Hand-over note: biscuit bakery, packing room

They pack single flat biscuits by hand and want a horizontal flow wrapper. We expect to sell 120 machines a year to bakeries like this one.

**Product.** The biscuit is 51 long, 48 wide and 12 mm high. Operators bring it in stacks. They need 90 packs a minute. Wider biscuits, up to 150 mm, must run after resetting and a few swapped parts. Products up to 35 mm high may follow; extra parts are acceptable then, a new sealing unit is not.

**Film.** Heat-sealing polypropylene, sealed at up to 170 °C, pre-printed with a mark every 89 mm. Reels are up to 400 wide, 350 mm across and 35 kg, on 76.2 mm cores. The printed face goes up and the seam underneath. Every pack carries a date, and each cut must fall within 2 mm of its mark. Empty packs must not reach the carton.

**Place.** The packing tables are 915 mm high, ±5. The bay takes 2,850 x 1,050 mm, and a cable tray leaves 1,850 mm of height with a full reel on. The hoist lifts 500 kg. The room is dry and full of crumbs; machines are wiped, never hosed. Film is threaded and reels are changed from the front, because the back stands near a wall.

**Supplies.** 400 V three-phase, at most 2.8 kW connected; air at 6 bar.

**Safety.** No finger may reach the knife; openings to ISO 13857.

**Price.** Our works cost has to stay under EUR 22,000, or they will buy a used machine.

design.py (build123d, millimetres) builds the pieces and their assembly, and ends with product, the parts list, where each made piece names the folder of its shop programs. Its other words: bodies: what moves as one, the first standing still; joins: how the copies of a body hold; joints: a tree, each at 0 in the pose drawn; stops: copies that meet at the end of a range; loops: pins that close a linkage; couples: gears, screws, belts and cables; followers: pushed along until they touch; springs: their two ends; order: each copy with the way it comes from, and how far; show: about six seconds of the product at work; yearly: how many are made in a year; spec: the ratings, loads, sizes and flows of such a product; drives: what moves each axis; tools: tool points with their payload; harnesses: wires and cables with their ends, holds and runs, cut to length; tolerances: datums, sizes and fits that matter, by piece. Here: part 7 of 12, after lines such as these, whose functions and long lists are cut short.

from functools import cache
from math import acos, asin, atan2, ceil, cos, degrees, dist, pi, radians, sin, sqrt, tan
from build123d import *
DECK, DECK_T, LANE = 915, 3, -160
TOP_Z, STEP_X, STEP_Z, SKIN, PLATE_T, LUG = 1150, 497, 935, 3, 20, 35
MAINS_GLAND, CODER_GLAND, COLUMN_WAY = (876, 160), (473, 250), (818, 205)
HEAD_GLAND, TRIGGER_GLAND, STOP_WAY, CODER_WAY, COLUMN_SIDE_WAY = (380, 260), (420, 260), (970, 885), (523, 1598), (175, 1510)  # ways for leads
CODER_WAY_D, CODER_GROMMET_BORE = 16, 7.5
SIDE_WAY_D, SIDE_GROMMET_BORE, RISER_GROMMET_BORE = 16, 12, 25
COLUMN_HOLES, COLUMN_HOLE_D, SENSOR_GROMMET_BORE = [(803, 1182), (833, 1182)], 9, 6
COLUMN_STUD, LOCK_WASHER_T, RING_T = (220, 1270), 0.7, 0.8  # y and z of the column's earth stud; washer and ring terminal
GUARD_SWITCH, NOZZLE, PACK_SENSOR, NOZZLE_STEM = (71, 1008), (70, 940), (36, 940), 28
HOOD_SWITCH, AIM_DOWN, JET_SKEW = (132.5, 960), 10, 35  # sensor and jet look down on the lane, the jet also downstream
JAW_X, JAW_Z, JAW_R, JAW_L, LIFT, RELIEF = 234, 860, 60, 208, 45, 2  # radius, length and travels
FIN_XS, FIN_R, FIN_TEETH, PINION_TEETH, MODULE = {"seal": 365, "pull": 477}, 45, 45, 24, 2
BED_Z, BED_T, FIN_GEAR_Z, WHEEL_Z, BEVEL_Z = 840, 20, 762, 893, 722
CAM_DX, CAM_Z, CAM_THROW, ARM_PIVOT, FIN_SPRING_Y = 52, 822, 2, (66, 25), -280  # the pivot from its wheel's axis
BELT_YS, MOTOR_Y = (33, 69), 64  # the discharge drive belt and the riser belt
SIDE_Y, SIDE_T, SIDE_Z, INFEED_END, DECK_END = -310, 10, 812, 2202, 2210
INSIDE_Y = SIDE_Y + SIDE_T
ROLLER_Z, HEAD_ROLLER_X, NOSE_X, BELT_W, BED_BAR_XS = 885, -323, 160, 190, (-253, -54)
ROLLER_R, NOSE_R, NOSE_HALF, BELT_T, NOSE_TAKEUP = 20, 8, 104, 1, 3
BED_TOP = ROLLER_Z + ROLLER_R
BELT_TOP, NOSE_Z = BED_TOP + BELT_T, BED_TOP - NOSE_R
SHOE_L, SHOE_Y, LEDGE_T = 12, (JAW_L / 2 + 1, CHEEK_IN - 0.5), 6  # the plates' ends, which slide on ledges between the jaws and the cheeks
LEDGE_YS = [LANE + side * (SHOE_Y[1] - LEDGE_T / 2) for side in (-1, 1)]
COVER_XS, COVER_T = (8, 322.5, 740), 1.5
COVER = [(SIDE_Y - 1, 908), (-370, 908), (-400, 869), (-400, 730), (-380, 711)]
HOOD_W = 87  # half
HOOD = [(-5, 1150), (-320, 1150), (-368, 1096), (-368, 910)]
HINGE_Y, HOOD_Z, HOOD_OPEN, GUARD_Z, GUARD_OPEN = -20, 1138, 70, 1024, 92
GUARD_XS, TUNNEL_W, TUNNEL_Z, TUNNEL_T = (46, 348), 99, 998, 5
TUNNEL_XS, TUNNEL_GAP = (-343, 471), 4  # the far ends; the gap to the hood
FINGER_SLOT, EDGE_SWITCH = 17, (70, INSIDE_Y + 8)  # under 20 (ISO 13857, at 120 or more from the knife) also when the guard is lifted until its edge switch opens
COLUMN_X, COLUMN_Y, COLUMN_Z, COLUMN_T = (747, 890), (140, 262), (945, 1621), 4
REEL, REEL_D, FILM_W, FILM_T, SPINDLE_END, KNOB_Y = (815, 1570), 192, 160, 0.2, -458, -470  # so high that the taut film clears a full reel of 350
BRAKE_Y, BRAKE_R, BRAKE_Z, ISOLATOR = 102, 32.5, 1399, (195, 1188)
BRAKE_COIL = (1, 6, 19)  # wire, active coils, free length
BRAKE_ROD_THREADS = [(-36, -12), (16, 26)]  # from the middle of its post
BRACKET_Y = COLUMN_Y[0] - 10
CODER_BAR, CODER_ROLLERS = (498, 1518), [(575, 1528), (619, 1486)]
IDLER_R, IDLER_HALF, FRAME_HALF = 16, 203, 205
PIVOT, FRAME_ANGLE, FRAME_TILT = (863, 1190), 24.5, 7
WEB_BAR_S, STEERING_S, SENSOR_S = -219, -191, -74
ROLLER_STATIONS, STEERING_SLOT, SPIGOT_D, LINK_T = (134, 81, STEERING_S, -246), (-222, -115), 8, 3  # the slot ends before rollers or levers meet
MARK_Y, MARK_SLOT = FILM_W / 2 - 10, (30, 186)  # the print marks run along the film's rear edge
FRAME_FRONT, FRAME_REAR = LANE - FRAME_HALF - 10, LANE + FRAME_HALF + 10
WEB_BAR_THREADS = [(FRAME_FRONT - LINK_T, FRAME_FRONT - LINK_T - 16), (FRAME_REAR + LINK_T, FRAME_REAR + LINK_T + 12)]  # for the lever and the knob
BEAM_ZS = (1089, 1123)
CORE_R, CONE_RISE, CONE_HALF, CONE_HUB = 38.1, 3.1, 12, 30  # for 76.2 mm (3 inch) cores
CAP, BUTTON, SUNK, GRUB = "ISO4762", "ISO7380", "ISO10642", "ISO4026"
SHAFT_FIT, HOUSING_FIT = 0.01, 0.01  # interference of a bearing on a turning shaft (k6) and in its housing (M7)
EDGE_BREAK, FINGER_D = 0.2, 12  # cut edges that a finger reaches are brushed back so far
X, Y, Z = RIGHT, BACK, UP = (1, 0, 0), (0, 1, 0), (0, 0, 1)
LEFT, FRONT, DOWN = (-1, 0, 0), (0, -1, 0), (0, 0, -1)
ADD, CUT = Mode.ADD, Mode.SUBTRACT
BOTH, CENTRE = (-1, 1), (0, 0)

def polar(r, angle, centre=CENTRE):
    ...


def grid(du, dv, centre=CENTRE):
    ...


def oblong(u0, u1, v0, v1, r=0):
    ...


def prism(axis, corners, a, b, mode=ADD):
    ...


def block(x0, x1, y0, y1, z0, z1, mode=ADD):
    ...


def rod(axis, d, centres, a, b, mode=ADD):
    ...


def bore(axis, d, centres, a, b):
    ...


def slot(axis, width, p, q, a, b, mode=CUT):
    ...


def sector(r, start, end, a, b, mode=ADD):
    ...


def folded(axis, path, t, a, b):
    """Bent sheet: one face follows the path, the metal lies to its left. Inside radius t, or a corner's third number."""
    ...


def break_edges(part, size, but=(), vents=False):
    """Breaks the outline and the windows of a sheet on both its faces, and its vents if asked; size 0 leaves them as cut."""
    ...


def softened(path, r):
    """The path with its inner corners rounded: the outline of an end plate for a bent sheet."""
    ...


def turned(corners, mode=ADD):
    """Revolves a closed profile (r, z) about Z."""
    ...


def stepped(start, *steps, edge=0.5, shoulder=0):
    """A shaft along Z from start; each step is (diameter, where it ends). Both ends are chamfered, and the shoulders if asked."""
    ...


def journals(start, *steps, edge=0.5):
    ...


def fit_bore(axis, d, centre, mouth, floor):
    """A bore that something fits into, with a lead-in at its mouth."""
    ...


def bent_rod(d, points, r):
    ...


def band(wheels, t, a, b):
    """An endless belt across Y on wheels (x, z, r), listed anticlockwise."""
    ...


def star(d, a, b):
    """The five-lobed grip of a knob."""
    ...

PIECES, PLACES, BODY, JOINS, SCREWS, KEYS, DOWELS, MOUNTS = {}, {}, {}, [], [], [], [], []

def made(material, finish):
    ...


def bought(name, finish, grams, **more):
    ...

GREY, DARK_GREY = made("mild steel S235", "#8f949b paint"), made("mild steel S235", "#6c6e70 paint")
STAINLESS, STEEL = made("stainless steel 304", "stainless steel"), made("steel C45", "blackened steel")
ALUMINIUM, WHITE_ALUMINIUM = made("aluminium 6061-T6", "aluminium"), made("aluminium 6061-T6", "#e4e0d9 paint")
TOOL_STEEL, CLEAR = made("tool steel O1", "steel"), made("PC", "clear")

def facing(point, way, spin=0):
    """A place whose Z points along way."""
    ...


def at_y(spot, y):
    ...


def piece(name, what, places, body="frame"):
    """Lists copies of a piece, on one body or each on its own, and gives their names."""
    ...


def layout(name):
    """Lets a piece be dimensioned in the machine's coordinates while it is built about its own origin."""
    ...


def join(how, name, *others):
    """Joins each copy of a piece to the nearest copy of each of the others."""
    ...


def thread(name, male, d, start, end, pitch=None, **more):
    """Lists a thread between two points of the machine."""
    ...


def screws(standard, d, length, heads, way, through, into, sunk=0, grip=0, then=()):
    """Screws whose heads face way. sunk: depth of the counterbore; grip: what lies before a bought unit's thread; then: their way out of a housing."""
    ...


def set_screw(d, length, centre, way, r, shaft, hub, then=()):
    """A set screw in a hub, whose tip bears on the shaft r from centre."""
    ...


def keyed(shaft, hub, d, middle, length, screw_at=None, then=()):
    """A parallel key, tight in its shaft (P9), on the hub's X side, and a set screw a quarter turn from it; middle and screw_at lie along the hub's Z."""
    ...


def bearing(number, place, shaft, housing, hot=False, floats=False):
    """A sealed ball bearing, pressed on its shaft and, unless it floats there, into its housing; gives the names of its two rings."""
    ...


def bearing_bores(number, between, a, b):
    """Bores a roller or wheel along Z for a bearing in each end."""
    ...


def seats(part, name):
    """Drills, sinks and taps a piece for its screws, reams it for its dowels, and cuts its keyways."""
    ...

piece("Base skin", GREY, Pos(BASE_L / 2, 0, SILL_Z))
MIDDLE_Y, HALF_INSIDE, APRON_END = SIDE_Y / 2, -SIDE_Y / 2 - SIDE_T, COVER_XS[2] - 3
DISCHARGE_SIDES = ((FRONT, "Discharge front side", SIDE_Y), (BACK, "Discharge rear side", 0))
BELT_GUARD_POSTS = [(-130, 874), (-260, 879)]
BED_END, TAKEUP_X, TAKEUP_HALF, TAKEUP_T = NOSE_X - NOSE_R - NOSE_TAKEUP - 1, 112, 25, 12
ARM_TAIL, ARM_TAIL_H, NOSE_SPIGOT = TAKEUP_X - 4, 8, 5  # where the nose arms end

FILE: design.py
piece("Nose arm", STAINLESS, [Pos(NOSE_X, y, NOSE_Z) for y in LEDGE_YS])


def make_discharge_bed(edge=EDGE_BREAK):
    with BuildPart() as part:
        with layout("Discharge bed"):
            block(HEAD_ROLLER_X + 24, BED_END, INSIDE_Y + 0.5, -SIDE_T - 0.5, BED_TOP - 3, BED_TOP)
            for y in LEDGE_YS:
                slot(Z, 6, (TAKEUP_X - 72, y), (TAKEUP_X - 46, y), BED_TOP - 3, BED_TOP)  # for a ball-end key to the jack screw
            bore(Z, 8, EDGE_SWITCH, BED_TOP - 3, BED_TOP)
        break_edges(part, edge)
        seats(part, "Discharge bed")
    return part.part


piece("Discharge bed", STAINLESS, Pos(0, LANE, BED_TOP))


def make_roller_bearing_block():
    with BuildPart() as part:
        prism(Z, oblong(-20, 20, -17, 17, 5), 0, 26)
        fit_bore(Z, 28 - HOUSING_FIT, CENTRE, 26, 18)
        bore(Z, 18, CENTRE, 0, 18)
        seats(part, "Roller bearing block")
    return part.part


piece("Roller bearing block", ALUMINIUM, [facing((HEAD_ROLLER_X, -SIDE_T, ROLLER_Z), FRONT), facing((HEAD_ROLLER_X, INSIDE_Y, ROLLER_Z), BACK)])


def make_head_roller():
    with BuildPart() as part:
        journals(INSIDE_Y + 17, (12 + SHAFT_FIT, INSIDE_Y + 26), (16, LANE - 100), (2 * ROLLER_R, LANE + 100), (16, -SIDE_T - 26), (12 + SHAFT_FIT, -SIDE_T - 17), (12, BELT_YS[0] + 10))
        for side in BOTH:  # crowned, to track the belt
            turned([(ROLLER_R, LANE + side * 50), (ROLLER_R - 0.3, LANE + side * 100), (ROLLER_R + 1, LANE + side * 100)], CUT)
        seats(part, "Head roller")
    return part.part


piece("Head roller", STAINLESS, facing((HEAD_ROLLER_X, 0, ROLLER_Z), BACK), "discharge roller")


def make_nose_roller():
    with BuildPart() as part:
        stepped(-NOSE_HALF, (2 * NOSE_R, NOSE_HALF))
        bearing_bores(686, 10, -NOSE_HALF, NOSE_HALF)
    return part.part


piece("Nose roller", ALUMINIUM, facing((NOSE_X, LANE, NOSE_Z), BACK), "nose roller")


def make_nose_axle():
    with BuildPart() as part:
        spigot, shoulder, seat = NOSE_SPIGOT - 0.05, SHOE_Y[1] - LEDGE_T - 0.1, NOSE_HALF - 5
        stepped(-SHOE_Y[1], (spigot, -shoulder), (6, -seat), (8, 3 - seat), (9, seat - 3), (8, seat), (6, shoulder), (spigot, SHOE_Y[1]))
    return part.part


piece("Nose axle", STAINLESS, facing((NOSE_X, LANE, NOSE_Z), BACK))


def make_discharge_belt():
    with BuildPart() as part:
        band([(0, 0, ROLLER_R), (NOSE_X - HEAD_ROLLER_X, NOSE_Z - ROLLER_Z, NOSE_R)], BELT_T, -BELT_W / 2, BELT_W / 2)
    return part.part


piece("Discharge belt", bought("endless polyurethane food belt 190 x 1058, single ply", "white plastic", 230, material="rubber PU"), Pos(HEAD_ROLLER_X, LANE, ROLLER_Z))
BELT_GUARD = [(0, 862), (0, 824), (50, 824), (50, 914), (-SIDE_T, 914)]


def make_belt_guard(edge=EDGE_BREAK):
    with BuildPart() as part:
        with layout("Belt guard"):
            folded(X, BELT_GUARD, COVER_T, -355, -1)
        break_edges(part, edge)
        seats(part, "Belt guard")
    return part.part


piece("Belt guard", STAINLESS, Pos(0, 50, ROLLER_Z))


def make_belt_guard_end():
    with BuildPart() as part:
        with layout("Belt guard end"):
            prism(X, oblong(0, 50, 824, 914, 3), -355 - COVER_T, -355)
    return part.part


piece("Belt guard end", STAINLESS, Pos(-355, 50, ROLLER_Z))


def make_belt_guard_post():
    with BuildPart() as part:
        stepped(0, (12, 50 - COVER_T))
        seats(part, "Belt guard post")
    return part.part


piece("Belt guard post", ALUMINIUM, [facing(at_y(spot, 0), BACK) for spot in BELT_GUARD_POSTS])
join("weld", "Belt guard end", "Belt guard")
for way, side, y in DISCHARGE_SIDES:
    screws(CAP, 5, 16, [(HEAD_ROLLER_X + dx, y - way[1] * 5, ROLLER_Z) for dx in (-13.5, 13.5)], way, side, "Roller bearing block", sunk=5)
    screws(CAP, 5, 16, [(x + dx, y - way[1] * 5, ROLLER_Z + 9.5) for x in BED_BAR_XS for dx in (-13, 13)], way, side, "Bed bar", sunk=5)
    screws(CAP, 4, 16, [(TAKEUP_X + dx, y - way[1] * 5, BED_TOP - 3 - TAKEUP_T / 2) for dx in (-4, 18)], way, side, "Takeup bar", sunk=5)
screws(CAP, 5, 30, [(ARM_TAIL - 30, y, NOSE_Z) for y in LEDGE_YS], LEFT, "Nose arm", "Takeup bar")
screws(BUTTON, 4, 10, [(TAKEUP_X - 12, LANE + side * 120, BED_TOP) for side in BOTH], UP, "Discharge bed", "Takeup bar")
screws(SUNK, 4, 12, [(x, MIDDLE_Y + side * 116, BED_TOP) for x in BED_BAR_XS for side in BOTH], UP, "Discharge bed", "Bed bar")
screws(CAP, 8, 20, [(x, PLATE_T - 9, ROLLER_Z + 3) for x in (20, 94)], BACK, "Main plate", "Discharge rear side", sunk=9, then=[(0, 100, 0), (40, 0, 0)])
screws(CAP, 5, 60, [(place * Pos(0, 0, 50)).position for place in PLACES["Belt guard post"]], BACK, "Belt guard, Belt guard post", "Discharge rear side")
HEAD_ROLLER_BEARINGS = [bearing(6001, place * Pos(0, 0, 18), "Head roller", "Roller bearing block") for place in PLACES["Roller bearing block"]]
NOSE_BEARINGS = [bearing(686, facing((NOSE_X, LANE + way[1] * (NOSE_HALF - 5), NOSE_Z), way), "Nose axle", "Nose roller") for way in (BACK, FRONT)]
keyed("Head roller", "Discharge pulley", 12, 4, 10, screw_at=15)


def make_reject_nozzle():
    # Blows through a window of the tunnel, and sends the pack out of its front wall
    with BuildPart() as part:
        prism(Z, oblong(-17, 17, -8, 8, 2), 0, 24)
        rod(Z, 10, CENTRE, -NOZZLE_STEM, 0)  # push-in fitting
        with Locations(Pos(0, 0, 18) * Rot(0, -JET_SKEW, 0) * Rot(AIM_DOWN, 0, 0)):
            rod(Z, 6, CENTRE, 0, 44)
            bore(Z, 3, CENTRE, 0, 44)
        bore(Z, 4, CENTRE, -NOZZLE_STEM, 20)
        seats(part, "Reject nozzle")
    return part.part


piece("Reject nozzle", bought("air nozzle block G1/8 with swivelling jet tube", "#8a8d92 plastic", 25), facing(at_y(NOZZLE, 0), FRONT))


def make_pack_sensor():
    with BuildPart() as part:
        prism(Z, oblong(-15, 15, -8, 8, 2), 0, 10)
        with Locations(Pos(0, 0, 8) * Rot(0, -AIM_DOWN, 0)):
            prism(Z, oblong(-8, 8, -7, 7, 2), 0, 16)
        seats(part, "Pack sensor")
    return part.part


piece("Pack sensor", bought("diffuse photoelectric sensor 24 V with background suppression and tilting head", "#8a8d92 plastic", 15), facing(at_y(PACK_SENSOR, 0), FRONT, 90))
screws(CAP, 4, 20, [(NOZZLE[0] + side * 11, PLATE_T - 5, NOZZLE[1]) for side in BOTH], BACK, "Main plate", "Reject nozzle", sunk=5, grip=PLATE_T - 5, then=[(0, 100, 0), (60, 0, 0)])
screws(CAP, 4, 20, [(PACK_SENSOR[0], PLATE_T - 5, PACK_SENSOR[1] + side * 11) for side in BOTH], BACK, "Main plate", "Pack sensor", sunk=5, grip=PLATE_T - 5, then=[(0, 100, 0), (60, 0, 0)])


# ---- Front covers and the tray under the fin sealer
COVER_FRONT, COVER_FLOOR = COVER[2][0], COVER[4][1]

COVER_CAPS, COVER_SCREWS = [(FIN_XS["seal"] + CAM_DX + k * (FIN_XS["pull"] - FIN_XS["seal"]), CAM_Z) for k in range(3)], [(421, 774), (727, 774)]
TRAY_X, TRAY, TRAY_SCREWS = (322.5, 686), [(INSIDE_Y, 755), (INSIDE_Y, 645), (-1, 645)], [(360, 735), (650, 735)]
STAY_TOP, STAY_HORNS = 858.5, [(INSIDE_Y + 1, LANE - BELT_W / 2 - 6), (LANE + BELT_W / 2 + 6, -SIDE_T - 1)]


def make_head_cover(edge=EDGE_BREAK):
    with BuildPart() as part:
        with layout("Head cover"):
            folded(X, [*COVER, (-1, COVER_FLOOR)], COVER_T, COVER_XS[0] + COVER_T, COVER_XS[1] - 1.5)
            block(JAW_X - HOOD_W + 4, COVER_XS[1], -350, SIDE_Y, 900, 910, CUT)  # for the gears
            slot(Y, 24, (JAW_X, JAW_Z), (JAW_X, JAW_Z + LIFT + 10), COVER_FRONT, -349)
        break_edges(part, edge)
        seats(part, "Head cover")
    return part.part


piece("Head cover", STAINLESS, Pos(COVER_XS[0], COVER_FRONT, COVER_FLOOR))


def make_fin_cover(edge=EDGE_BREAK):
    with BuildPart() as part:
        with layout("Fin cover"):
            folded(X, [*COVER, (SIDE_Y - 1, COVER_FLOOR)], COVER_T, COVER_XS[1] + 1.5, COVER_XS[2] - COVER_T)
            bore(Y, 20, COVER_CAPS, COVER_FRONT, COVER_FRONT + COVER_T)
        break_edges(part, edge)
        seats(part, "Fin cover")
    return part.part


piece("Fin cover", STAINLESS, Pos(COVER_XS[1], COVER_FRONT, COVER_FLOOR))


def make_head_cover_end():
    with BuildPart() as part:
        with layout("Head cover end"):
            prism(X, softened([*COVER, (SIDE_Y - 1, COVER_FLOOR)], 2 * COVER_T), COVER_XS[0], COVER_XS[0] + COVER_T)
        seats(part, "Head cover end")
    return part.part


piece("Head cover end", STAINLESS, Pos(COVER_XS[0], COVER_FRONT, COVER_FLOOR))


def make_fin_cover_end():
    with BuildPart() as part:
        with layout("Fin cover end"):
            prism(X, softened([*COVER, (SIDE_Y - 1, COVER_FLOOR)], 2 * COVER_T), COVER_XS[2] - COVER_T, COVER_XS[2])
    return part.part


piece("Fin cover end", STAINLESS, Pos(COVER_XS[2], COVER_FRONT, COVER_FLOOR))


def make_cover_stay():
    # Closes the head's room under the discharge
    with BuildPart() as part:
        with layout("Cover stay"):
            horns = [p for a, b in STAY_HORNS for p in ((a, STAY_TOP, 5), (a, ROLLER_Z + 15), (b, ROLLER_Z + 15), (b, STAY_TOP, 5))]
            prism(X, [(0, COVER_FLOOR + COVER_T), (-375, COVER_FLOOR + COVER_T), (-375, STAY_TOP), *horns, (0, STAY_TOP)], COVER_XS[0] + COVER_T, COVER_XS[0] + COVER_T + 12)
        seats(part, "Cover stay")
    return part.part


piece("Cover stay", WHITE_ALUMINIUM, Pos(COVER_XS[0] + COVER_T, 0, COVER_FLOOR + COVER_T))


def make_cover_post():
    with BuildPart() as part:
        stepped(0, (16, SIDE_Y - COVER_FRONT - COVER_T))
        seats(part, "Cover post")
    return part.part


piece("Cover post", ALUMINIUM, [facing(at_y(spot, SIDE_Y), FRONT) for spot in COVER_SCREWS])


def make_cover_cap():
    with BuildPart() as part:
        turned([(0, 0), (8.8, 0), (8.8, -5), (9.6, -5), (10.4, -COVER_T), (9.9, -COVER_T), (9.9, 0), (12, 0), (12, 1), (9, 2.5), (0, 2.5)])
    return part.part


piece("Cover cap", bought("snap-in blanking cap 20", "stainless steel", 4, material="PA6"), [facing(at_y(spot, COVER_FRONT), FRONT) for spot in COVER_CAPS])


def make_tray(edge=EDGE_BREAK):
    with BuildPart() as part:
        with layout("Tray"):
            folded(X, TRAY, 2, TRAY_X[0] + 2, TRAY_X[1] - 2)
            bore(Y, 5.4, TRAY_SCREWS, INSIDE_Y, INSIDE_Y + 2)
        break_edges(part, edge)
    return part.part


piece("Tray", STAINLESS, Pos(TRAY_X[0], *TRAY[1]))


def make_tray_end(edge=EDGE_BREAK):
    with BuildPart() as part:
        with layout("Tray end"):
            prism(X, [*softened(TRAY, 4), (TRAY[2][0], TRAY[0][1])], TRAY_X[0], TRAY_X[0] + 2)
        break_edges(part, edge)
    return part.part


piece("Tray end", STAINLESS, [Pos(x, *TRAY[1]) for x in (TRAY_X[0], TRAY_X[1] - 2)])


def make_tray_nut():
    with BuildPart() as part:
        turned([(2, -0.9), (2.7, -0.9), (2.7, 0), (3.95, 0), (3.95, 2), (2, 2)])
        seats(part, "Tray nut")
    return part.part


piece("Tray nut", {"bought": "CLINCH M4"}, [facing(at_y(spot, INSIDE_Y + 2), BACK) for spot in TRAY_SCREWS])
join("press", "Tray nut", "Tray")
join("weld", "Head cover end", "Head cover")
join("weld", "Fin cover end", "Fin cover")
join("weld", "Tray end", "Tray")
join("snap", "Cover cap", "Fin cover")
screws(CAP, 6, 25, [(COVER_XS[0] + COVER_T + 6, PLATE_T - 7, z) for z in (730, 805)], BACK, "Main plate", "Cover stay", sunk=7)
screws(BUTTON, 5, 10, [(COVER_XS[0], -345, z) for z in (740, 835)], LEFT, "Head cover end", "Cover stay")
screws(BUTTON, 5, 10, [(COVER_XS[0] + COVER_T + 6, y, COVER_FLOOR) for y in (-60, -260)], DOWN, "Head cover", "Cover stay")
screws(SUNK, 6, 20, [at_y(spot, INSIDE_Y) for spot in COVER_SCREWS], BACK, "Infeed front side", "Cover post")
screws(BUTTON, 5, 10, [at_y(spot, COVER_FRONT) for spot in COVER_SCREWS], FRONT, "Fin cover", "Cover post")
screws(CAP, 4, 16, [at_y(spot, SIDE_Y) for spot in TRAY_SCREWS], FRONT, "Infeed front side", "Tray nut")
screws(CAP, 8, 25, [(x, SIDE_Y, BED_Z + BED_T / 2) for x in (350, 450, 560)], FRONT, "Infeed front side", "Fin bed")


# ---- Jaw hood and the guard with its two tunnels; each has a safety switch of its own
def hinge_block(swing):
    """The fixed part of a friction hinge; a recess limits its swing."""
    prism(Z, [(-11, -30, 3), (-HINGE_Y, -30), (-HINGE_Y, 10), (-11, 10, 6)], 0, 12)
    bore(Z, 10, CENTRE, 0, 12)
    sector(7.6, 165 - swing, 195, 0, 12, CUT)


def hinge_arm():
    slot(Z, 16, CENTRE, (-32, 0), -3, 0, ADD)
    rod(Z, 10, CENTRE, 0, 12)
    sector(7.5, 165, 195, 0, 12)


def hinge_places(left, right, z):
    """Blocks and arms of two hinges outside the faces left and right."""
    return [facing((x, HINGE_Y, z), RIGHT) for x in (left - 15, right + 3)], [facing((left - 3, HINGE_Y, z), LEFT), facing((right + 3, HINGE_Y, z), RIGHT)]


HOOD_HINGE, HOOD_HINGES = "friction torque hinge 4 N m, 70 degrees", hinge_places(JAW_X - HOOD_W, JAW_X + HOOD_W, HOOD_Z)
GUARD_HINGE = "friction torque hinge 4 N m, 92 degrees"
GUARD_HINGES = [[facing((x - reach, HINGE_Y, GUARD_Z), way) for x in GUARD_XS] for reach, way in ((25, RIGHT), (13, LEFT))]  # each on the left of its arm


def make_hood_top(edge=EDGE_BREAK):
    with BuildPart() as part:
        with layout("Hood top"):
            folded(X, HOOD, COVER_T, JAW_X - HOOD_W + COVER_T, JAW_X + HOOD_W - COVER_T)
            bore(Y, 24, (JAW_X, JAW_Z + LIFT), HOOD[3][0], HOOD[3][0] + COVER_T)
        break_edges(part, edge)
    return part.part


piece("Hood top", STAINLESS, Pos(JAW_X, HINGE_Y, HOOD_Z), "hood")


def make_hood_side(edge=EDGE_BREAK):
    with BuildPart() as part:
        with layout("Hood side"):
            mouth = [(LANE - 104, HOOD[3][1]), (LANE - 104, DECK + 104, 8), (LANE + 104, DECK + 104, 8), (LANE + 104, DECK - 2)]
            prism(X, [*softened(HOOD, 2 * COVER_T), *mouth, (HOOD[0][0], DECK - 2)], JAW_X - HOOD_W, JAW_X - HOOD_W + COVER_T)
        break_edges(part, edge)
        seats(part, "Hood side")
    return part.part


piece("Hood side", STAINLESS, [Pos(x, HINGE_Y, HOOD_Z) for x in (JAW_X - HOOD_W, JAW_X + HOOD_W - COVER_T)], "hood")


def make_mouth_plate():
    # Changed with the tunnels, it closes the hood's mouth down to their inside
    with BuildPart() as part:
        half = [(112, 120, 4), (112, 4), (TUNNEL_W - TUNNEL_T, 4), (TUNNEL_W - TUNNEL_T, TUNNEL_Z - TUNNEL_T - DECK, 5)]
        prism(X, half + [(-y, *rest) for y, *rest in half[::-1]], -1.5, 1.5)
        seats(part, "Mouth plate")
    return part.part


piece("Mouth plate", STAINLESS, [Pos(JAW_X + side * (HOOD_W - COVER_T - 1.5), LANE, DECK) for side in BOTH], "hood")
for way in (LEFT, RIGHT):
    screws(BUTTON, 4, 5, [(JAW_X + way[0] * HOOD_W, LANE + dy, DECK + 112) for dy in (-90, 0, 90)], way, "Hood side", "Mouth plate")


def make_hood_hinge_block():
    with BuildPart() as part:
        hinge_block(HOOD_OPEN)
        seats(part, "Hood hinge block")
    return part.part


piece("Hood hinge block", bought(HOOD_HINGE, "stainless steel", 80), HOOD_HINGES[0])


def make_hood_hinge_arm():
    with BuildPart() as part:
        hinge_arm()
        seats(part, "Hood hinge arm")
    return part.part


piece("Hood hinge arm", bought(HOOD_HINGE, "stainless steel", 25), HOOD_HINGES[1], "hood")


def make_guard_hinge_block():
    with BuildPart() as part:
        hinge_block(GUARD_OPEN)
        prism(X, [(10, 0), (28, 0, 3), (28, 35, 3), (10, 35)], -HINGE_Y - 3, -HINGE_Y)
        seats(part, "Guard hinge block")
    return part.part


piece("Guard hinge block", bought(GUARD_HINGE, "aluminium", 80), GUARD_HINGES[0])


def make_guard_hinge_arm():
    with BuildPart() as part:
        hinge_arm()
        seats(part, "Guard hinge arm")
    return part.part


piece("Guard hinge arm", bought(GUARD_HINGE, "aluminium", 25), GUARD_HINGES[1], "guard")
GUARD_ARM_L, HANGERS = 312, [(x, LANE + side * 60) for x in GUARD_XS for side in BOTH]
GUARD_RAIL_D, GUARD_RAIL_R, GUARD_RAIL = 12, 18, [(0, 30, 0), (0, -96, 0), (GUARD_XS[1] - GUARD_XS[0], -96, 0), (GUARD_XS[1] - GUARD_XS[0], 30, 0)]


def make_guard_arm():
    with BuildPart() as part:
        prism(X, [(-GUARD_ARM_L, -10), (10, -10, 9), (10, 10, 9), (-GUARD_ARM_L, 10)], -10, 10)
        bore(Y, 12.1, CENTRE, -GUARD_ARM_L, 30 - GUARD_ARM_L)
        bore(X, 8, CENTRE, -10, 10)
        seats(part, "Guard arm")
    return part.part


piece("Guard arm", ALUMINIUM, [Pos(x, HINGE_Y, GUARD_Z) for x in GUARD_XS], "guard")


def make_guard_rail():
    with BuildPart() as part:
        bent_rod(GUARD_RAIL_D, GUARD_RAIL, GUARD_RAIL_R)
    return part.part


piece("Guard rail", STAINLESS, Pos(GUARD_XS[0], HINGE_Y - GUARD_ARM_L, GUARD_Z), "guard")
TUNNEL_STARTS, TUNNEL_FOOT, REJECT_XS = [JAW_X + side * (HOOD_W + TUNNEL_GAP) for side in BOTH], BED_TOP + 5, (-200, -20)


def tunnel_arch(foot, a, b):
    folded(X, [(LANE + TUNNEL_W, foot), (LANE + TUNNEL_W, TUNNEL_Z), (LANE - TUNNEL_W, TUNNEL_Z), (LANE - TUNNEL_W, foot)], TUNNEL_T, a, b)


def baffle(depth, a, b):
    prism(X, [(-TUNNEL_W, -depth), (TUNNEL_W, -depth), (TUNNEL_W, 0, 2 * TUNNEL_T), (-TUNNEL_W, 0, 2 * TUNNEL_T)], a, b)


def make_discharge_tunnel():
    with BuildPart() as part:
        with layout("Discharge tunnel"):
            tunnel_arch(TUNNEL_FOOT, TUNNEL_XS[0], TUNNEL_STARTS[0])
            slot(Y, 12, *((PACK_SENSOR[0] + dx, PACK_SENSOR[1] - 10) for dx in (-6, 10)), LANE, 0)  # window for the pack sensor and the jet
            prism(Y, oblong(*REJECT_XS, ROLLER_Z, BED_TOP + FINGER_SLOT, 5), SIDE_Y, LANE, CUT)  # way out for rejects
        seats(part, "Discharge tunnel")
    return part.part


piece("Discharge tunnel", CLEAR, Pos(TUNNEL_STARTS[0], LANE, TUNNEL_Z), "guard")


def make_tunnel_baffle():
    with BuildPart() as part:
        baffle(53, -TUNNEL_T, 0)
    return part.part


piece("Tunnel baffle", CLEAR, Pos(TUNNEL_XS[0], LANE, TUNNEL_Z), "guard")


def make_inner_baffle():
    # Past the reject window: lets the packs out, but no hand in
    with BuildPart() as part:
        half, low = TUNNEL_W - TUNNEL_T, BELT_TOP + FINGER_SLOT - TUNNEL_Z
        prism(X, [(-half, low), (half, low), (half, -TUNNEL_T, TUNNEL_T), (-half, -TUNNEL_T, TUNNEL_T)], -TUNNEL_T, 0)
    return part.part


piece("Inner baffle", CLEAR, Pos(REJECT_XS[0] - 15, LANE, TUNNEL_Z), "guard")


def make_fin_tunnel():
    with BuildPart() as part:
        with layout("Fin tunnel"):
            tunnel_arch(DECK + 3, TUNNEL_STARTS[1], TUNNEL_XS[1])
        seats(part, "Fin tunnel")
    return part.part


piece("Fin tunnel", CLEAR, Pos(TUNNEL_STARTS[1], LANE, TUNNEL_Z), "guard")


def make_fin_baffle():
    # Lets the film tube in, but no hand
    with BuildPart() as part:
        baffle(TUNNEL_Z - DECK - FINGER_SLOT, 0, TUNNEL_T)
    return part.part


piece("Fin baffle", CLEAR, Pos(TUNNEL_XS[1], LANE, TUNNEL_Z), "guard")


def make_tunnel_hanger():
    with BuildPart() as part:
        stepped(0, (20, GUARD_Z - 10 - TUNNEL_Z))
        seats(part, "Tunnel hanger")
    return part.part


piece("Tunnel hanger", ALUMINIUM, [Pos(*spot, TUNNEL_Z) for spot in HANGERS], "guard")


def make_tunnel_washer():
    with BuildPart() as part:
        turned(oblong(3.2, 9, 0, 1.6))
        seats(part, "Tunnel washer")
    return part.part


piece("Tunnel washer", bought("large washer ISO 7093 M6", "stainless steel", 2.8), [Pos(*spot, TUNNEL_Z - 6.6) for spot in HANGERS], "guard")


HINGE_SWITCH = "hinge-shaft safety switch 24 V, 2 NC, positive opening at 3 degrees"


def make_guard_switch():
    with BuildPart() as part:
        prism(Z, [(-14, -12), (18, -12), (14, 23, 8), (-14, 23, 2)], 0, 34)
        bore(X, 8.05, (GUARD_Z - GUARD_SWITCH[1], -HINGE_Y), -14, 6)
        seats(part, "Guard switch")
    return part.part


piece("Guard switch", bought(HINGE_SWITCH, "#c81e28 plastic", 55), facing(at_y(GUARD_SWITCH, 0), FRONT))


def make_guard_switch_shaft():
    # Lies on the guard's axis, and is held in the arm by a screw on its flat
    with BuildPart() as part:
        stepped(-5, (7.97, 30))
        block(-4, 4, 3, 4, -5, 8, CUT)
    return part.part


piece("Guard switch shaft", bought(HINGE_SWITCH, "stainless steel", 14), facing((GUARD_XS[0], HINGE_Y, GUARD_Z), RIGHT), "guard")


def make_edge_switch():
    # Under the guard's front edge, 272 from the hinge: it opens at a third of a degree, long before the switch on the hinge
    with BuildPart() as part:
        prism(Y, oblong(-15, 15, -60, -10, 2), -8, 8)
        stepped(-11, (6, 0), edge=1)  # plunger, pressed
        seats(part, "Edge switch")
    return part.part


piece("Edge switch", bought("plunger position switch 24 V, two contacts that open within 1.5 of release, M8 socket", "#c81e28 plastic", 70), Pos(*EDGE_SWITCH, TUNNEL_FOOT))


def make_guard_striker():
    # Holds the edge switch pressed while the guard is shut
    with BuildPart() as part:
        folded(X, [(EDGE_SWITCH[1] - 7 - LANE + TUNNEL_W, 0), CENTRE, (0, 20)], 2, -8, 30)
        seats(part, "Guard striker")
    return part.part


piece("Guard striker", STAINLESS, Pos(EDGE_SWITCH[0], LANE - TUNNEL_W, TUNNEL_FOOT), "guard")


def make_hood_switch():
    with BuildPart() as part:
        prism(Z, oblong(-12.5, 12.5, -25, 25, 3), 0, 13)
        seats(part, "Hood switch")
    return part.part


piece("Hood switch", bought("coded magnetic safety switch 24 V, 2 NC", "#c81e28 plastic", 30), facing(at_y(HOOD_SWITCH, 0), FRONT))


def make_hood_magnet():
    with BuildPart() as part:
        prism(Z, oblong(-12.5, JAW_X - HOOD_W - HOOD_SWITCH[0], -25, 25, 3), 0, 13)
        seats(part, "Hood magnet")
    return part.part


piece("Hood magnet", bought("coded magnet in a housing 27 x 50", "#c81e28 plastic", 30), facing(at_y(HOOD_SWITCH, -16), FRONT), "hood")
join("weld", "Hood side", "Hood top")
join("glue", "Discharge tunnel", "Tunnel baffle", "Inner baffle")
join("glue", "Fin baffle", "Fin tunnel")
set_screw(4, 6, (GUARD_XS[0], HINGE_Y, GUARD_Z), UP, 3, "Guard switch shaft", "Guard arm")
screws(SUNK, 4, 20, [(EDGE_SWITCH[0] + side * 10, SIDE_Y, ROLLER_Z) for side in BOTH], FRONT, "Discharge front side", "Edge switch", grip=SIDE_T)

screws(BUTTON, 4, 8, [(PLACES["Guard striker"][0] * Pos(x, TUNNEL_T, 13)).position for x in (0, 22)], BACK, "Discharge tunnel", "Guard striker")
screws(CAP, 4, 20, [(HOOD_SWITCH[0], PLATE_T - 5, HOOD_SWITCH[1] + side * 17) for side in BOTH], BACK, "Main plate", "Hood switch", sunk=5, grip=PLATE_T - 5)
screws(BUTTON, 4, 10, [(JAW_X - HOOD_W + COVER_T, -22.5, HOOD_SWITCH[1] + side * 17) for side in BOTH], RIGHT, "Hood side", "Hood magnet", grip=COVER_T)
for name in ("Hood hinge block", "Guard hinge block"):
    screws(CAP, 4, 35, [(place * Pos(-6, v, 6)).position for place in PLACES[name] for v in (-13, -22)], FRONT, name, "Main plate", sunk=5)
for way, x in ((RIGHT, GUARD_XS[0]), (LEFT, GUARD_XS[1])):
    screws(BUTTON, 4, 5, [(JAW_X - way[0] * (HOOD_W - COVER_T), HINGE_Y - r, HOOD_Z) for r in (20, 32)], way, "Hood side", "Hood hinge arm", grip=COVER_T)
    screws(CAP, 4, 16, [(x + 3, HINGE_Y - r, GUARD_Z) for r in (20, 32)], RIGHT, "Guard arm", "Guard hinge arm", sunk=7, grip=13)
    screws(BUTTON, 4, 10, [(x + dx, -3, GUARD_Z + 21) for dx in (-17, 3)], FRONT, "Guard hinge block", "Main plate")
    set_screw(4, 6, (x, HINGE_Y - GUARD_ARM_L + 15, GUARD_Z), DOWN, 6, "Guard rail", "Guard arm")
for spots, tunnel in ((HANGERS[:2], "Discharge tunnel"), (HANGERS[2:], "Fin tunnel")):
    screws(BUTTON, 6, 30, [(*spot, TUNNEL_Z - 6.6) for spot in spots], DOWN, f"Tunnel washer, {tunnel}, Tunnel hanger", "Guard arm")
screws(CAP, 4, 20, [(GUARD_SWITCH[0] + side * 10, PLATE_T - 5, GUARD_SWITCH[1] - 6) for side in BOTH], BACK, "Main plate", "Guard switch", sunk=5, grip=PLATE_T - 5)


# ---- Column, reel spindle and brake
COLUMN = [(COLUMN_X[0], COLUMN_Y[1]), (COLUMN_X[0], COLUMN_Y[0]), (COLUMN_X[1], COLUMN_Y[0]), (COLUMN_X[1], COLUMN_Y[1])]
COLUMN_INSIDE, COLUMN_STRIPS = COLUMN_Y[0] + COLUMN_T, (COLUMN_X[0] + COLUMN_T + 10, COLUMN_X[1] - COLUMN_T - 10)


def make_column_foot():
    with BuildPart() as part:
        with layout("Column foot"):
            prism(Z, oblong(*COLUMN_X, COLUMN_Y[0], 360, 2 * COLUMN_T), STEP_Z, COLUMN_Z[0])
            bore(Z, 60, COLUMN_WAY, STEP_Z, COLUMN_Z[0])
        seats(part, "Column foot")
    return part.part


piece("Column foot", DARK_GREY, Pos(*COLUMN_WAY, STEP_Z))


def make_column(edge=EDGE_BREAK):
    with BuildPart() as part:
        with layout("Column"):
            folded(Z, COLUMN, COLUMN_T, *COLUMN_Z)
            bore(Y, 61, REEL, COLUMN_Y[0], COLUMN_INSIDE)
            bore(X, 46, ISOLATOR, COLUMN_X[0], COLUMN_X[0] + COLUMN_T)
            bore(Y, COLUMN_HOLE_D, COLUMN_HOLES, COLUMN_Y[0], COLUMN_INSIDE)
            bore(X, SIDE_WAY_D, COLUMN_SIDE_WAY, COLUMN_X[0], COLUMN_X[0] + COLUMN_T)
            bore(X, 6, COLUMN_STUD, COLUMN_X[1] - COLUMN_T, COLUMN_X[1])
        break_edges(part, edge)
        seats(part, "Column")
    return part.part


piece("Column", DARK_GREY, Pos(REEL[0], COLUMN_Y[0], COLUMN_Z[0]))


def make_column_strip():
    # Takes the screws of the column's back
    with BuildPart() as part:
        block(-10, 10, -COLUMN_T, 0, 0, COLUMN_Z[1] - COLUMN_Z[0])
        seats(part, "Column strip")
    return part.part


piece("Column strip", DARK_GREY, [Pos(x, COLUMN_Y[1], COLUMN_Z[0]) for x in COLUMN_STRIPS])


def make_column_cap():
    with BuildPart() as part:
        with layout("Column cap"):
            prism(Z, softened(COLUMN, 2 * COLUMN_T), COLUMN_Z[1], COLUMN_Z[1] + COLUMN_T)
    return part.part


piece("Column cap", DARK_GREY, Pos(*COLUMN_WAY, COLUMN_Z[1]))


def make_column_back(edge=EDGE_BREAK):
    with BuildPart() as part:
        with layout("Column back"):
            prism(Y, oblong(COLUMN_X[0] + 6, COLUMN_X[1] - 6, COLUMN_Z[0] + 6, COLUMN_Z[1], 3), COLUMN_Y[1], COLUMN_Y[1] + 2)
        break_edges(part, edge)
        seats(part, "Column back")
    return part.part


piece("Column back", DARK_GREY, Pos(REEL[0], COLUMN_Y[1], COLUMN_Z[0]))
join("weld", "Column", "Column foot", "Column cap")
join("weld", "Column strip", "Column")
screws(CAP, 8, 20, [(x, y, STEP_Z - SKIN - 8) for x in (COLUMN_X[0] + 22, COLUMN_X[1] - 22) for y in (165, 338)], DOWN, "Column pad, Cabinet step", "Column foot",
       then=[(-40, 0, -40)])
screws(BUTTON, 4, 8, [(x, COLUMN_Y[1] + 2, z) for x in COLUMN_STRIPS for z in (980, 1285, 1590)], BACK, "Column back", "Column strip")
MAIN_SWITCH = "lockable main switch 3-pole 400 V 20 A"


def make_main_switch():
    with BuildPart() as part:
        prism(Z, oblong(-32, 32, -32, 32, 5), 0, 17)
        rod(Z, 45, CENTRE, -55, 0)
        seats(part, "Main switch")
    return part.part


piece("Main switch", bought(MAIN_SWITCH, "#e0a010 plastic", 170), facing((COLUMN_X[0], *ISOLATOR), LEFT))


def make_main_switch_knob():
    with BuildPart() as part:
        stepped(0, (58, 10), edge=2)
        slot(Z, 11, (-22, 0), (22, 0), 10, 21, ADD)
    return part.part


piece("Main switch knob", bought(MAIN_SWITCH, "#a3231b plastic", 20), facing((COLUMN_X[0] - 17, *ISOLATOR), LEFT))
screws(CAP, 4, 16, [(COLUMN_X[0] - 12, *p) for p in grid(24, 24, ISOLATOR)], LEFT, "Main switch", "Column", sunk=5)


def make_coder_bracket():
    with BuildPart() as part:
        with layout("Coder bracket"):
            prism(Y, [(480, 1624, 3), (480, 1460, 3), (662, 1460), (701, 1504, 6), (885, 1504, 3), (885, 1624, 3)], BRACKET_Y, COLUMN_Y[0])
            bore(Y, 60, REEL, BRACKET_Y, COLUMN_Y[0])
            bore(Y, CODER_WAY_D, CODER_WAY, BRACKET_Y, COLUMN_Y[0])
        seats(part, "Coder bracket")
    return part.part


piece("Coder bracket", ALUMINIUM, Pos(at_y(REEL, COLUMN_Y[0])))


def make_spindle_housing():
    with BuildPart() as part:
        stepped(-8, (84, 0), (59.96, 100))
        bearing_bores(6005, 42, -8, 100)
        seats(part, "Spindle housing")
    return part.part


piece("Spindle housing", ALUMINIUM, facing(at_y(REEL, BRACKET_Y), BACK))


def make_reel_spindle():
    with BuildPart() as part:
        journals(SPINDLE_END - BRACKET_Y, (49.95, -16), (31, -8), (25 + SHAFT_FIT, 99.5), edge=1)
        bore(Z, 10, CENTRE, SPINDLE_END - BRACKET_Y, SPINDLE_END - BRACKET_Y + 30)
        seats(part, "Reel spindle")
    return part.part


piece("Reel spindle", made("aluminium 7075-T6", "aluminium"), facing(at_y(REEL, BRACKET_Y), BACK), "reel")


def make_spindle_washer():
    with BuildPart() as part:
        stepped(0, (31, 4))
        seats(part, "Spindle washer")
    return part.part


piece("Spindle washer", STAINLESS, facing(at_y(REEL, BRACKET_Y + 100), BACK), "reel")


def make_spindle_spacer():
    # Takes the end screw's force from one inner ring to the other
    with BuildPart() as part:
        turned(oblong(13, 15, 4, 88))
    return part.part


piece("Spindle spacer", STAINLESS, PLACES["Reel spindle"], "reel")


def make_brake_drum():
    with BuildPart() as part:
        stepped(-8, (72, -2.7), (2 * BRAKE_R - 5, 2.7), (72, 18))
        fit_bore(Z, 50, CENTRE, -8, 18)
        seats(part, "Brake drum")
    return part.part


piece("Brake drum", ALUMINIUM, facing(at_y(REEL, BRAKE_Y), FRONT), "reel")


def make_core_cone():
    # Wedges in the core. The rear cone is set once for the film; the knob presses the front one home
    with BuildPart() as part:
        wide = CORE_R + CONE_RISE
        turned([(0, -CONE_HALF), (CORE_R - CONE_RISE, -CONE_HALF), (wide, CONE_HALF), (wide, 14), (33, 17), (33, CONE_HUB, 2), (0, CONE_HUB)])
        fit_bore(Z, 50, CENTRE, -CONE_HALF, CONE_HUB)
        seats(part, "Core cone")
    return part.part


piece("Core cone", ALUMINIUM, [facing(at_y(REEL, LANE + way[1] * FILM_W / 2), way) for way in (BACK, FRONT)], "reel")


def make_film_reel():
    with BuildPart() as part:
        turned(oblong(38.1, REEL_D / 2, -FILM_W / 2, FILM_W / 2))
    return part.part


piece("Film reel", bought("polypropylene film 160 wide on a 76.2 core", "#efead2 plastic", 3500, material="PP", prop=True), facing(at_y(REEL, LANE), BACK), "reel")


def make_clamp_sleeve():
    # A change part, cut to suit the film's width; it stands out past the spindle's end
    with BuildPart() as part:
        turned(oblong(25.5, 27.5, 0, LANE - FILM_W / 2 - CONE_HUB - KNOB_Y - 6))
    return part.part


piece("Clamp sleeve", ALUMINIUM, facing(at_y(REEL, KNOB_Y + 6), BACK), "reel")


def make_clamp_disc():
    with BuildPart() as part:
        stepped(0, (55, 6))
        bore(Z, 10.2, CENTRE, 0, 6)
    return part.part


piece("Clamp disc", ALUMINIUM, facing(at_y(REEL, KNOB_Y), BACK), "reel")


def make_spindle_knob():
    with BuildPart() as part:
        stepped(-30, (10, 0), (38, 8), (22, 28))
        star(46, 27, 45)
    return part.part


piece("Spindle knob", bought("five-lobe knob 46 with stud M10 x 30", "black plastic", 52), facing(at_y(REEL, KNOB_Y), FRONT, 90), "reel")


def make_brake_anchor():
    with BuildPart() as part:
        stepped(0, (18, 48), edge=2)
        bore(Y, 5, (0, COLUMN_Y[0] - BRAKE_Y), -9, 9)
        seats(part, "Brake anchor")
    return part.part


piece("Brake anchor", STAINLESS, facing((REEL[0] - BRAKE_R, COLUMN_Y[0], BRAKE_Z), FRONT))


def make_brake_post():
    with BuildPart() as part:
        block(-8, 8, -10, COLUMN_Y[0] - BRAKE_Y, -8, 8)
        bore(Z, 5.2, CENTRE, -8, 8)
        seats(part, "Brake post")
    return part.part


piece("Brake post", STAINLESS, Pos(REEL[0] + BRAKE_R, BRAKE_Y, BRAKE_Z))


def make_brake_rod():
    with BuildPart() as part:
        stepped(BRAKE_ROD_THREADS[0][0], (5, BRAKE_ROD_THREADS[1][1]))
    return part.part


piece("Brake rod", STAINLESS, PLACES["Brake post"])


def make_cord_sleeve():
    with BuildPart() as part:
        stepped(BRAKE_ROD_THREADS[1][0], (9, 44))
        bore(Z, 5, CENTRE, BRAKE_ROD_THREADS[1][0], 44)
    return part.part


piece("Cord sleeve", STAINLESS, PLACES["Brake post"])


def make_brake_spring():
    with BuildPart() as part:
        turned(oblong(4.5 - BRAKE_COIL[0], 4.5, 0, 14))
    return part.part


piece("Brake spring", made("spring steel", "steel"), PLACES["Brake post"][0] * Pos(0, 0, -22))


def make_brake_nut():
    with BuildPart() as part:
        turned(oblong(2.5, 8, 0, 5))
    return part.part


piece("Brake nut", bought("knurled nut DIN 467 M5", "stainless steel", 8), PLACES["Brake post"][0] * Pos(0, 0, -27))


def make_brake_cord():
    with BuildPart() as part:
        with BuildLine(Plane.XZ) as run:
            Line((-BRAKE_R, BRAKE_Z - REEL[1] - 9), (-BRAKE_R, 0))
            CenterArc(CENTRE, BRAKE_R, 180, -180)
            Line((BRAKE_R, 0), (BRAKE_R, BRAKE_Z - REEL[1] + 28))
        with BuildSketch(Plane.XY.offset(BRAKE_Z - REEL[1] - 9)), Locations((-BRAKE_R, 0)):
            Circle(2.5)
        sweep(path=run.wire())
    return part.part


piece("Brake cord", bought("round polyurethane belt 5", "#1f5a45 plastic", 10, material="rubber PU"), Pos(at_y(REEL, BRAKE_Y)))
screws(BUTTON, 8, 25, [(x, BRACKET_Y, z) for x in (COLUMN_X[0] + 19, COLUMN_X[1] - 19) for z in (1520, 1608)], FRONT, "Coder bracket", "Column")
screws(CAP, 5, 16, [at_y(polar(36, 90 * k, REEL), BRACKET_Y - 8) for k in range(4)], FRONT, "Spindle housing", "Coder bracket")
screws(CAP, 8, 20, [at_y(REEL, BRACKET_Y + 104)], BACK, "Spindle washer", "Reel spindle")
SPINDLE_BEARINGS = [bearing(6005, facing(at_y(REEL, BRACKET_Y + y), BACK), "Reel spindle", "Spindle housing") for y in (88, -8)]
set_screw(5, 6, at_y(REEL, BRAKE_Y - 11), UP, 24.975, "Reel spindle", "Brake drum")
set_screw(5, 6, at_y(REEL, LANE + FILM_W / 2 + 23), UP, 24.975, "Reel spindle", "Core cone")
thread("Spindle knob", True, 10, at_y(REEL, KNOB_Y), at_y(REEL, KNOB_Y + 30))
thread("Reel spindle", False, 10, at_y(REEL, SPINDLE_END), at_y(REEL, SPINDLE_END + 24))
for name, male, ends in (*(("Brake rod", True, ends) for ends in BRAKE_ROD_THREADS), ("Brake nut", False, (-27, -22)), ("Cord sleeve", False, BRAKE_ROD_THREADS[1])):
    thread(name, male, 5, *((REEL[0] + BRAKE_R, BRAKE_Y, BRAKE_Z + z) for z in ends))
screws(CAP, 6, 16, [(REEL[0] - BRAKE_R, COLUMN_INSIDE, BRAKE_Z)], BACK, "Column", "Brake anchor")
screws(CAP, 6, 16, [(REEL[0] + BRAKE_R, COLUMN_INSIDE, BRAKE_Z)], BACK, "Column", "Brake post")
join("crimp", "Brake cord", "Brake anchor", "Cord sleeve")


# ---- Roller frame, print-mark sensor and date coder
def on_frame(s):
    return polar(s, FRAME_ANGLE, PIVOT)


def frame_place(y):
    return Pos(at_y(PIVOT, y)) * Rot(0, -FRAME_ANGLE, 0)


def roller_bar():
    slot(Y, 30, (ROLLER_STATIONS[-1], 0), (ROLLER_STATIONS[0], 0), 0, 10, ADD)
    slot(Y, SPIGOT_D + 0.1, *((s, 0) for s in STEERING_SLOT), 0, 10)
    bore(Y, 12, CENTRE, 0, 10)


IDLERS = [*CODER_ROLLERS, *(on_frame(s) for s in ROLLER_STATIONS)]
IDLER_BODIES = [f"idler {k + 1}" for k in range(len(IDLERS))]


def make_frame_beam():
    with BuildPart() as part:
        block(-15, 15, FRAME_FRONT - COLUMN_Y[0], 0, -28, 28)
        seats(part, "Frame beam")
    return part.part


piece("Frame beam", made("aluminium 6061-T6", "#6c6e70 paint"), Pos(PIVOT[0], COLUMN_Y[0], sum(BEAM_ZS) / 2))


def make_frame_link():
    with BuildPart() as part:
        with layout("Frame link"):
            prism(Y, [(PIVOT[0] - 17, 1076, 8), (PIVOT[0] + 17, 1076, 8), (PIVOT[0] + 17, PIVOT[1] + 17, 16), (PIVOT[0] - 17, PIVOT[1] + 17, 16)], FRAME_FRONT - 10, FRAME_FRONT)
            bore(Y, 12, PIVOT, FRAME_FRONT - 10, FRAME_FRONT)
            bore(Y, 4, on_frame(-12), FRAME_FRONT - 10, FRAME_FRONT)
        seats(part, "Frame link")
    return part.part


piece("Frame link", WHITE_ALUMINIUM, Pos(at_y(PIVOT, FRAME_FRONT)))


def make_tilt_stop_pin():
    with BuildPart() as part:
        stepped(0, (4, 16), edge=0.4)
    return part.part


piece("Tilt stop pin", {"bought": "ISO2338 4x16"}, facing(at_y(on_frame(-12), FRAME_FRONT - 9), BACK))


def make_pivot_boss():
    with BuildPart() as part:
        stepped(FRAME_REAR, (25, COLUMN_Y[0]))
        bore(Z, 10, CENTRE, FRAME_REAR, FRAME_REAR + 22)
        seats(part, "Pivot boss")
    return part.part


piece("Pivot boss", STAINLESS, facing(at_y(PIVOT, 0), BACK))


def make_pivot_rod():
    with BuildPart() as part:
        journals(FRAME_FRONT - 26, (8, FRAME_FRONT - 9), (6.2, FRAME_FRONT - 6.5), (11.95, FRAME_REAR), (7.8, FRAME_REAR + 3), (10, FRAME_REAR + 18), edge=1)
    return part.part


piece("Pivot rod", STAINLESS, facing(at_y(PIVOT, 0), BACK))


def make_pivot_tube():
    with BuildPart() as part:
        turned(oblong(6.5, 8, -FRAME_HALF, FRAME_HALF))
    return part.part


piece("Pivot tube", STAINLESS, facing(at_y(PIVOT, LANE), BACK), "roller frame")


def make_rear_roller_bar():
    with BuildPart() as part:
        roller_bar()
        seats(part, "Rear roller bar")
    return part.part


piece("Rear roller bar", ALUMINIUM, frame_place(LANE + FRAME_HALF), "roller frame")


def make_front_roller_bar():
    with BuildPart() as part:
        roller_bar()
        bore(Y, 7, (-12, 0), 0, 10)  # limits the tilt
        seats(part, "Front roller bar")
    return part.part


piece("Front roller bar", ALUMINIUM, frame_place(FRAME_FRONT), "roller frame")


def make_idler_roller():
    with BuildPart() as part:
        stepped(-IDLER_HALF, (2 * IDLER_R, IDLER_HALF))
        bearing_bores(6801, 20, -IDLER_HALF, IDLER_HALF)
    return part.part


piece("Idler roller", ALUMINIUM, [facing(at_y(spot, LANE), BACK) for spot in IDLERS], IDLER_BODIES)


def make_idler_axle():
    with BuildPart() as part:
        stepped(-FRAME_HALF, (12, 5 - IDLER_HALF), (14, IDLER_HALF - 5), (12, FRAME_HALF))
        seats(part, "Idler axle")
    return part.part


FIXED_STATIONS = [s for s in ROLLER_STATIONS if s != STEERING_S]
piece("Idler axle", STAINLESS, [facing(at_y(on_frame(s), LANE), BACK) for s in FIXED_STATIONS], "roller frame")


def make_steering_axle():
    # Its spigots run in the bars' slots and lie in the links' holes
    with BuildPart() as part:
        end, spigot = FRAME_REAR - LANE + LINK_T, SPIGOT_D - 0.02
        stepped(-end, (spigot, 0.1 - FRAME_HALF), (12, 5 - IDLER_HALF), (14, IDLER_HALF - 5), (12, FRAME_HALF - 0.1), (spigot, end))
    return part.part


piece("Steering axle", STAINLESS, facing(at_y(on_frame(STEERING_S), LANE), BACK), "roller frame")


def make_steering_link():
    # Ties the sliding idler to the web bar, so that lever and knob clamp both; against the slots' ends they stand square
    with BuildPart() as part:
        holes = [(WEB_BAR_S, 0), (STEERING_S, 0)]
        slot(Y, 20, *holes, 0, LINK_T, ADD)
        bore(Y, SPIGOT_D, holes, 0, LINK_T)
    return part.part


piece("Steering link", STAINLESS, [frame_place(y) for y in (FRAME_FRONT - LINK_T, FRAME_REAR)], "roller frame")


def make_coder_axle():
    with BuildPart() as part:
        stepped(-FRAME_HALF, (12, 5 - IDLER_HALF), (14, IDLER_HALF - 5), (12, BRACKET_Y - LANE))
        seats(part, "Coder axle")
    return part.part


piece("Coder axle", STAINLESS, PLACES["Idler roller"][:2])


def make_web_bar():
    # Set askew in its slots, it steers the web
    with BuildPart() as part:
        stepped(WEB_BAR_THREADS[0][1] - LANE, (SPIGOT_D, -FRAME_HALF), (14, FRAME_HALF), (SPIGOT_D, WEB_BAR_THREADS[1][1] - LANE))
    return part.part


piece("Web bar", STAINLESS, facing(at_y(on_frame(WEB_BAR_S), LANE), BACK), "roller frame")
LEVERS = [facing(at_y(PIVOT, FRAME_FRONT - 10), FRONT, 220), facing(at_y(on_frame(WEB_BAR_S), FRAME_FRONT - LINK_T), FRONT, -2)]


def make_clamp_lever():
    with BuildPart() as part:
        turned([(4, 0), (10, 0), (10, 12), (12.5, 14), (12.5, 42, 3), (4, 42), (4, 40), (0, 40), (0, 20), (4, 20)])
        prism(Y, [(8, 24), (90, 50, 4), (88, 61, 4), (8, 39)], -5.5, 5.5)
    return part.part


piece("Clamp lever", bought("adjustable clamp lever 90, M8 female", "black paint", 95), LEVERS, ["frame", "roller frame"])


def make_web_bar_knob():
    with BuildPart() as part:
        rod(Z, 18, CENTRE, 0, 10)
        star(32, 10, 22)
        bore(Z, 8, CENTRE, 0, 15)
    return part.part


piece("Web bar knob", bought("five-lobe knob 32, M8 female", "black plastic", 20), facing(at_y(on_frame(WEB_BAR_S), FRAME_REAR + LINK_T), BACK), "roller frame")


def make_sensor_bar():
    with BuildPart() as part:
        block(-6, 6, -FRAME_HALF, FRAME_HALF, -11, 11)
        slot(X, 4.5, *((y, 0) for y in MARK_SLOT), -6, 6)  # the sensor slides across the film
        seats(part, "Sensor bar")
    return part.part


piece("Sensor bar", ALUMINIUM, frame_place(LANE) * Pos(SENSOR_S, 0, 0), "roller frame")


def make_mark_sensor():
    with BuildPart() as part:
        prism(Y, [(6, -13), (56, -13), (56, 27, 4), (-24, 27, 4), (-24, 11), (6, 11)], -16, 16)
        rod(Z, 9, [(-12, 0), (4, 0)], 27, 30)
        seats(part, "Mark sensor")
    return part.part


piece("Mark sensor", bought("print-mark sensor 24 V", "#7d8ba3 plastic", 140), PLACES["Sensor bar"][0] * Pos(0, MARK_Y, 0), "roller frame")


def make_coder_bar():
    with BuildPart() as part:
        block(-8, 8, LANE - FRAME_HALF - BRACKET_Y, 0, -22.5, 22.5)
        seats(part, "Coder bar")
    return part.part


piece("Coder bar", ALUMINIUM, Pos(at_y(CODER_BAR, BRACKET_Y)))


def make_coder_plate():
    with BuildPart() as part:
        with layout("Coder plate"):
            prism(Y, [(486, 1484, 4), (598, 1484, 4), (598, 1473, 4), (639, 1473, 6), (639, 1566, 3), (598, 1566, 3), (598, 1553, 4), (486, 1553, 3)], FRAME_FRONT, FRAME_FRONT + 10)
            bore(Y, 14, (CODER_ROLLERS[1][0], 1529), FRAME_FRONT, FRAME_FRONT + 10)
            bore(Y, 5, [(626, 1543), (631, 1496)], FRAME_FRONT, FRAME_FRONT + 10)
        seats(part, "Coder plate")
    return part.part


piece("Coder plate", WHITE_ALUMINIUM, Pos(at_y(CODER_BAR, FRAME_FRONT)))
CODER = "hot-ink roll date coder head, stepper 24 V, heater 230 V 40 W"
TYPE_R, INK_R = 28, 20
TYPE_WHEEL = polar(IDLER_R + FILM_T + TYPE_R, 122, [u - v for u, v in zip(CODER_ROLLERS[0], CODER_BAR)])  # sprung in the head, it presses the film on the first idler
INK_ROLL = polar(TYPE_R + INK_R, 71, TYPE_WHEEL)
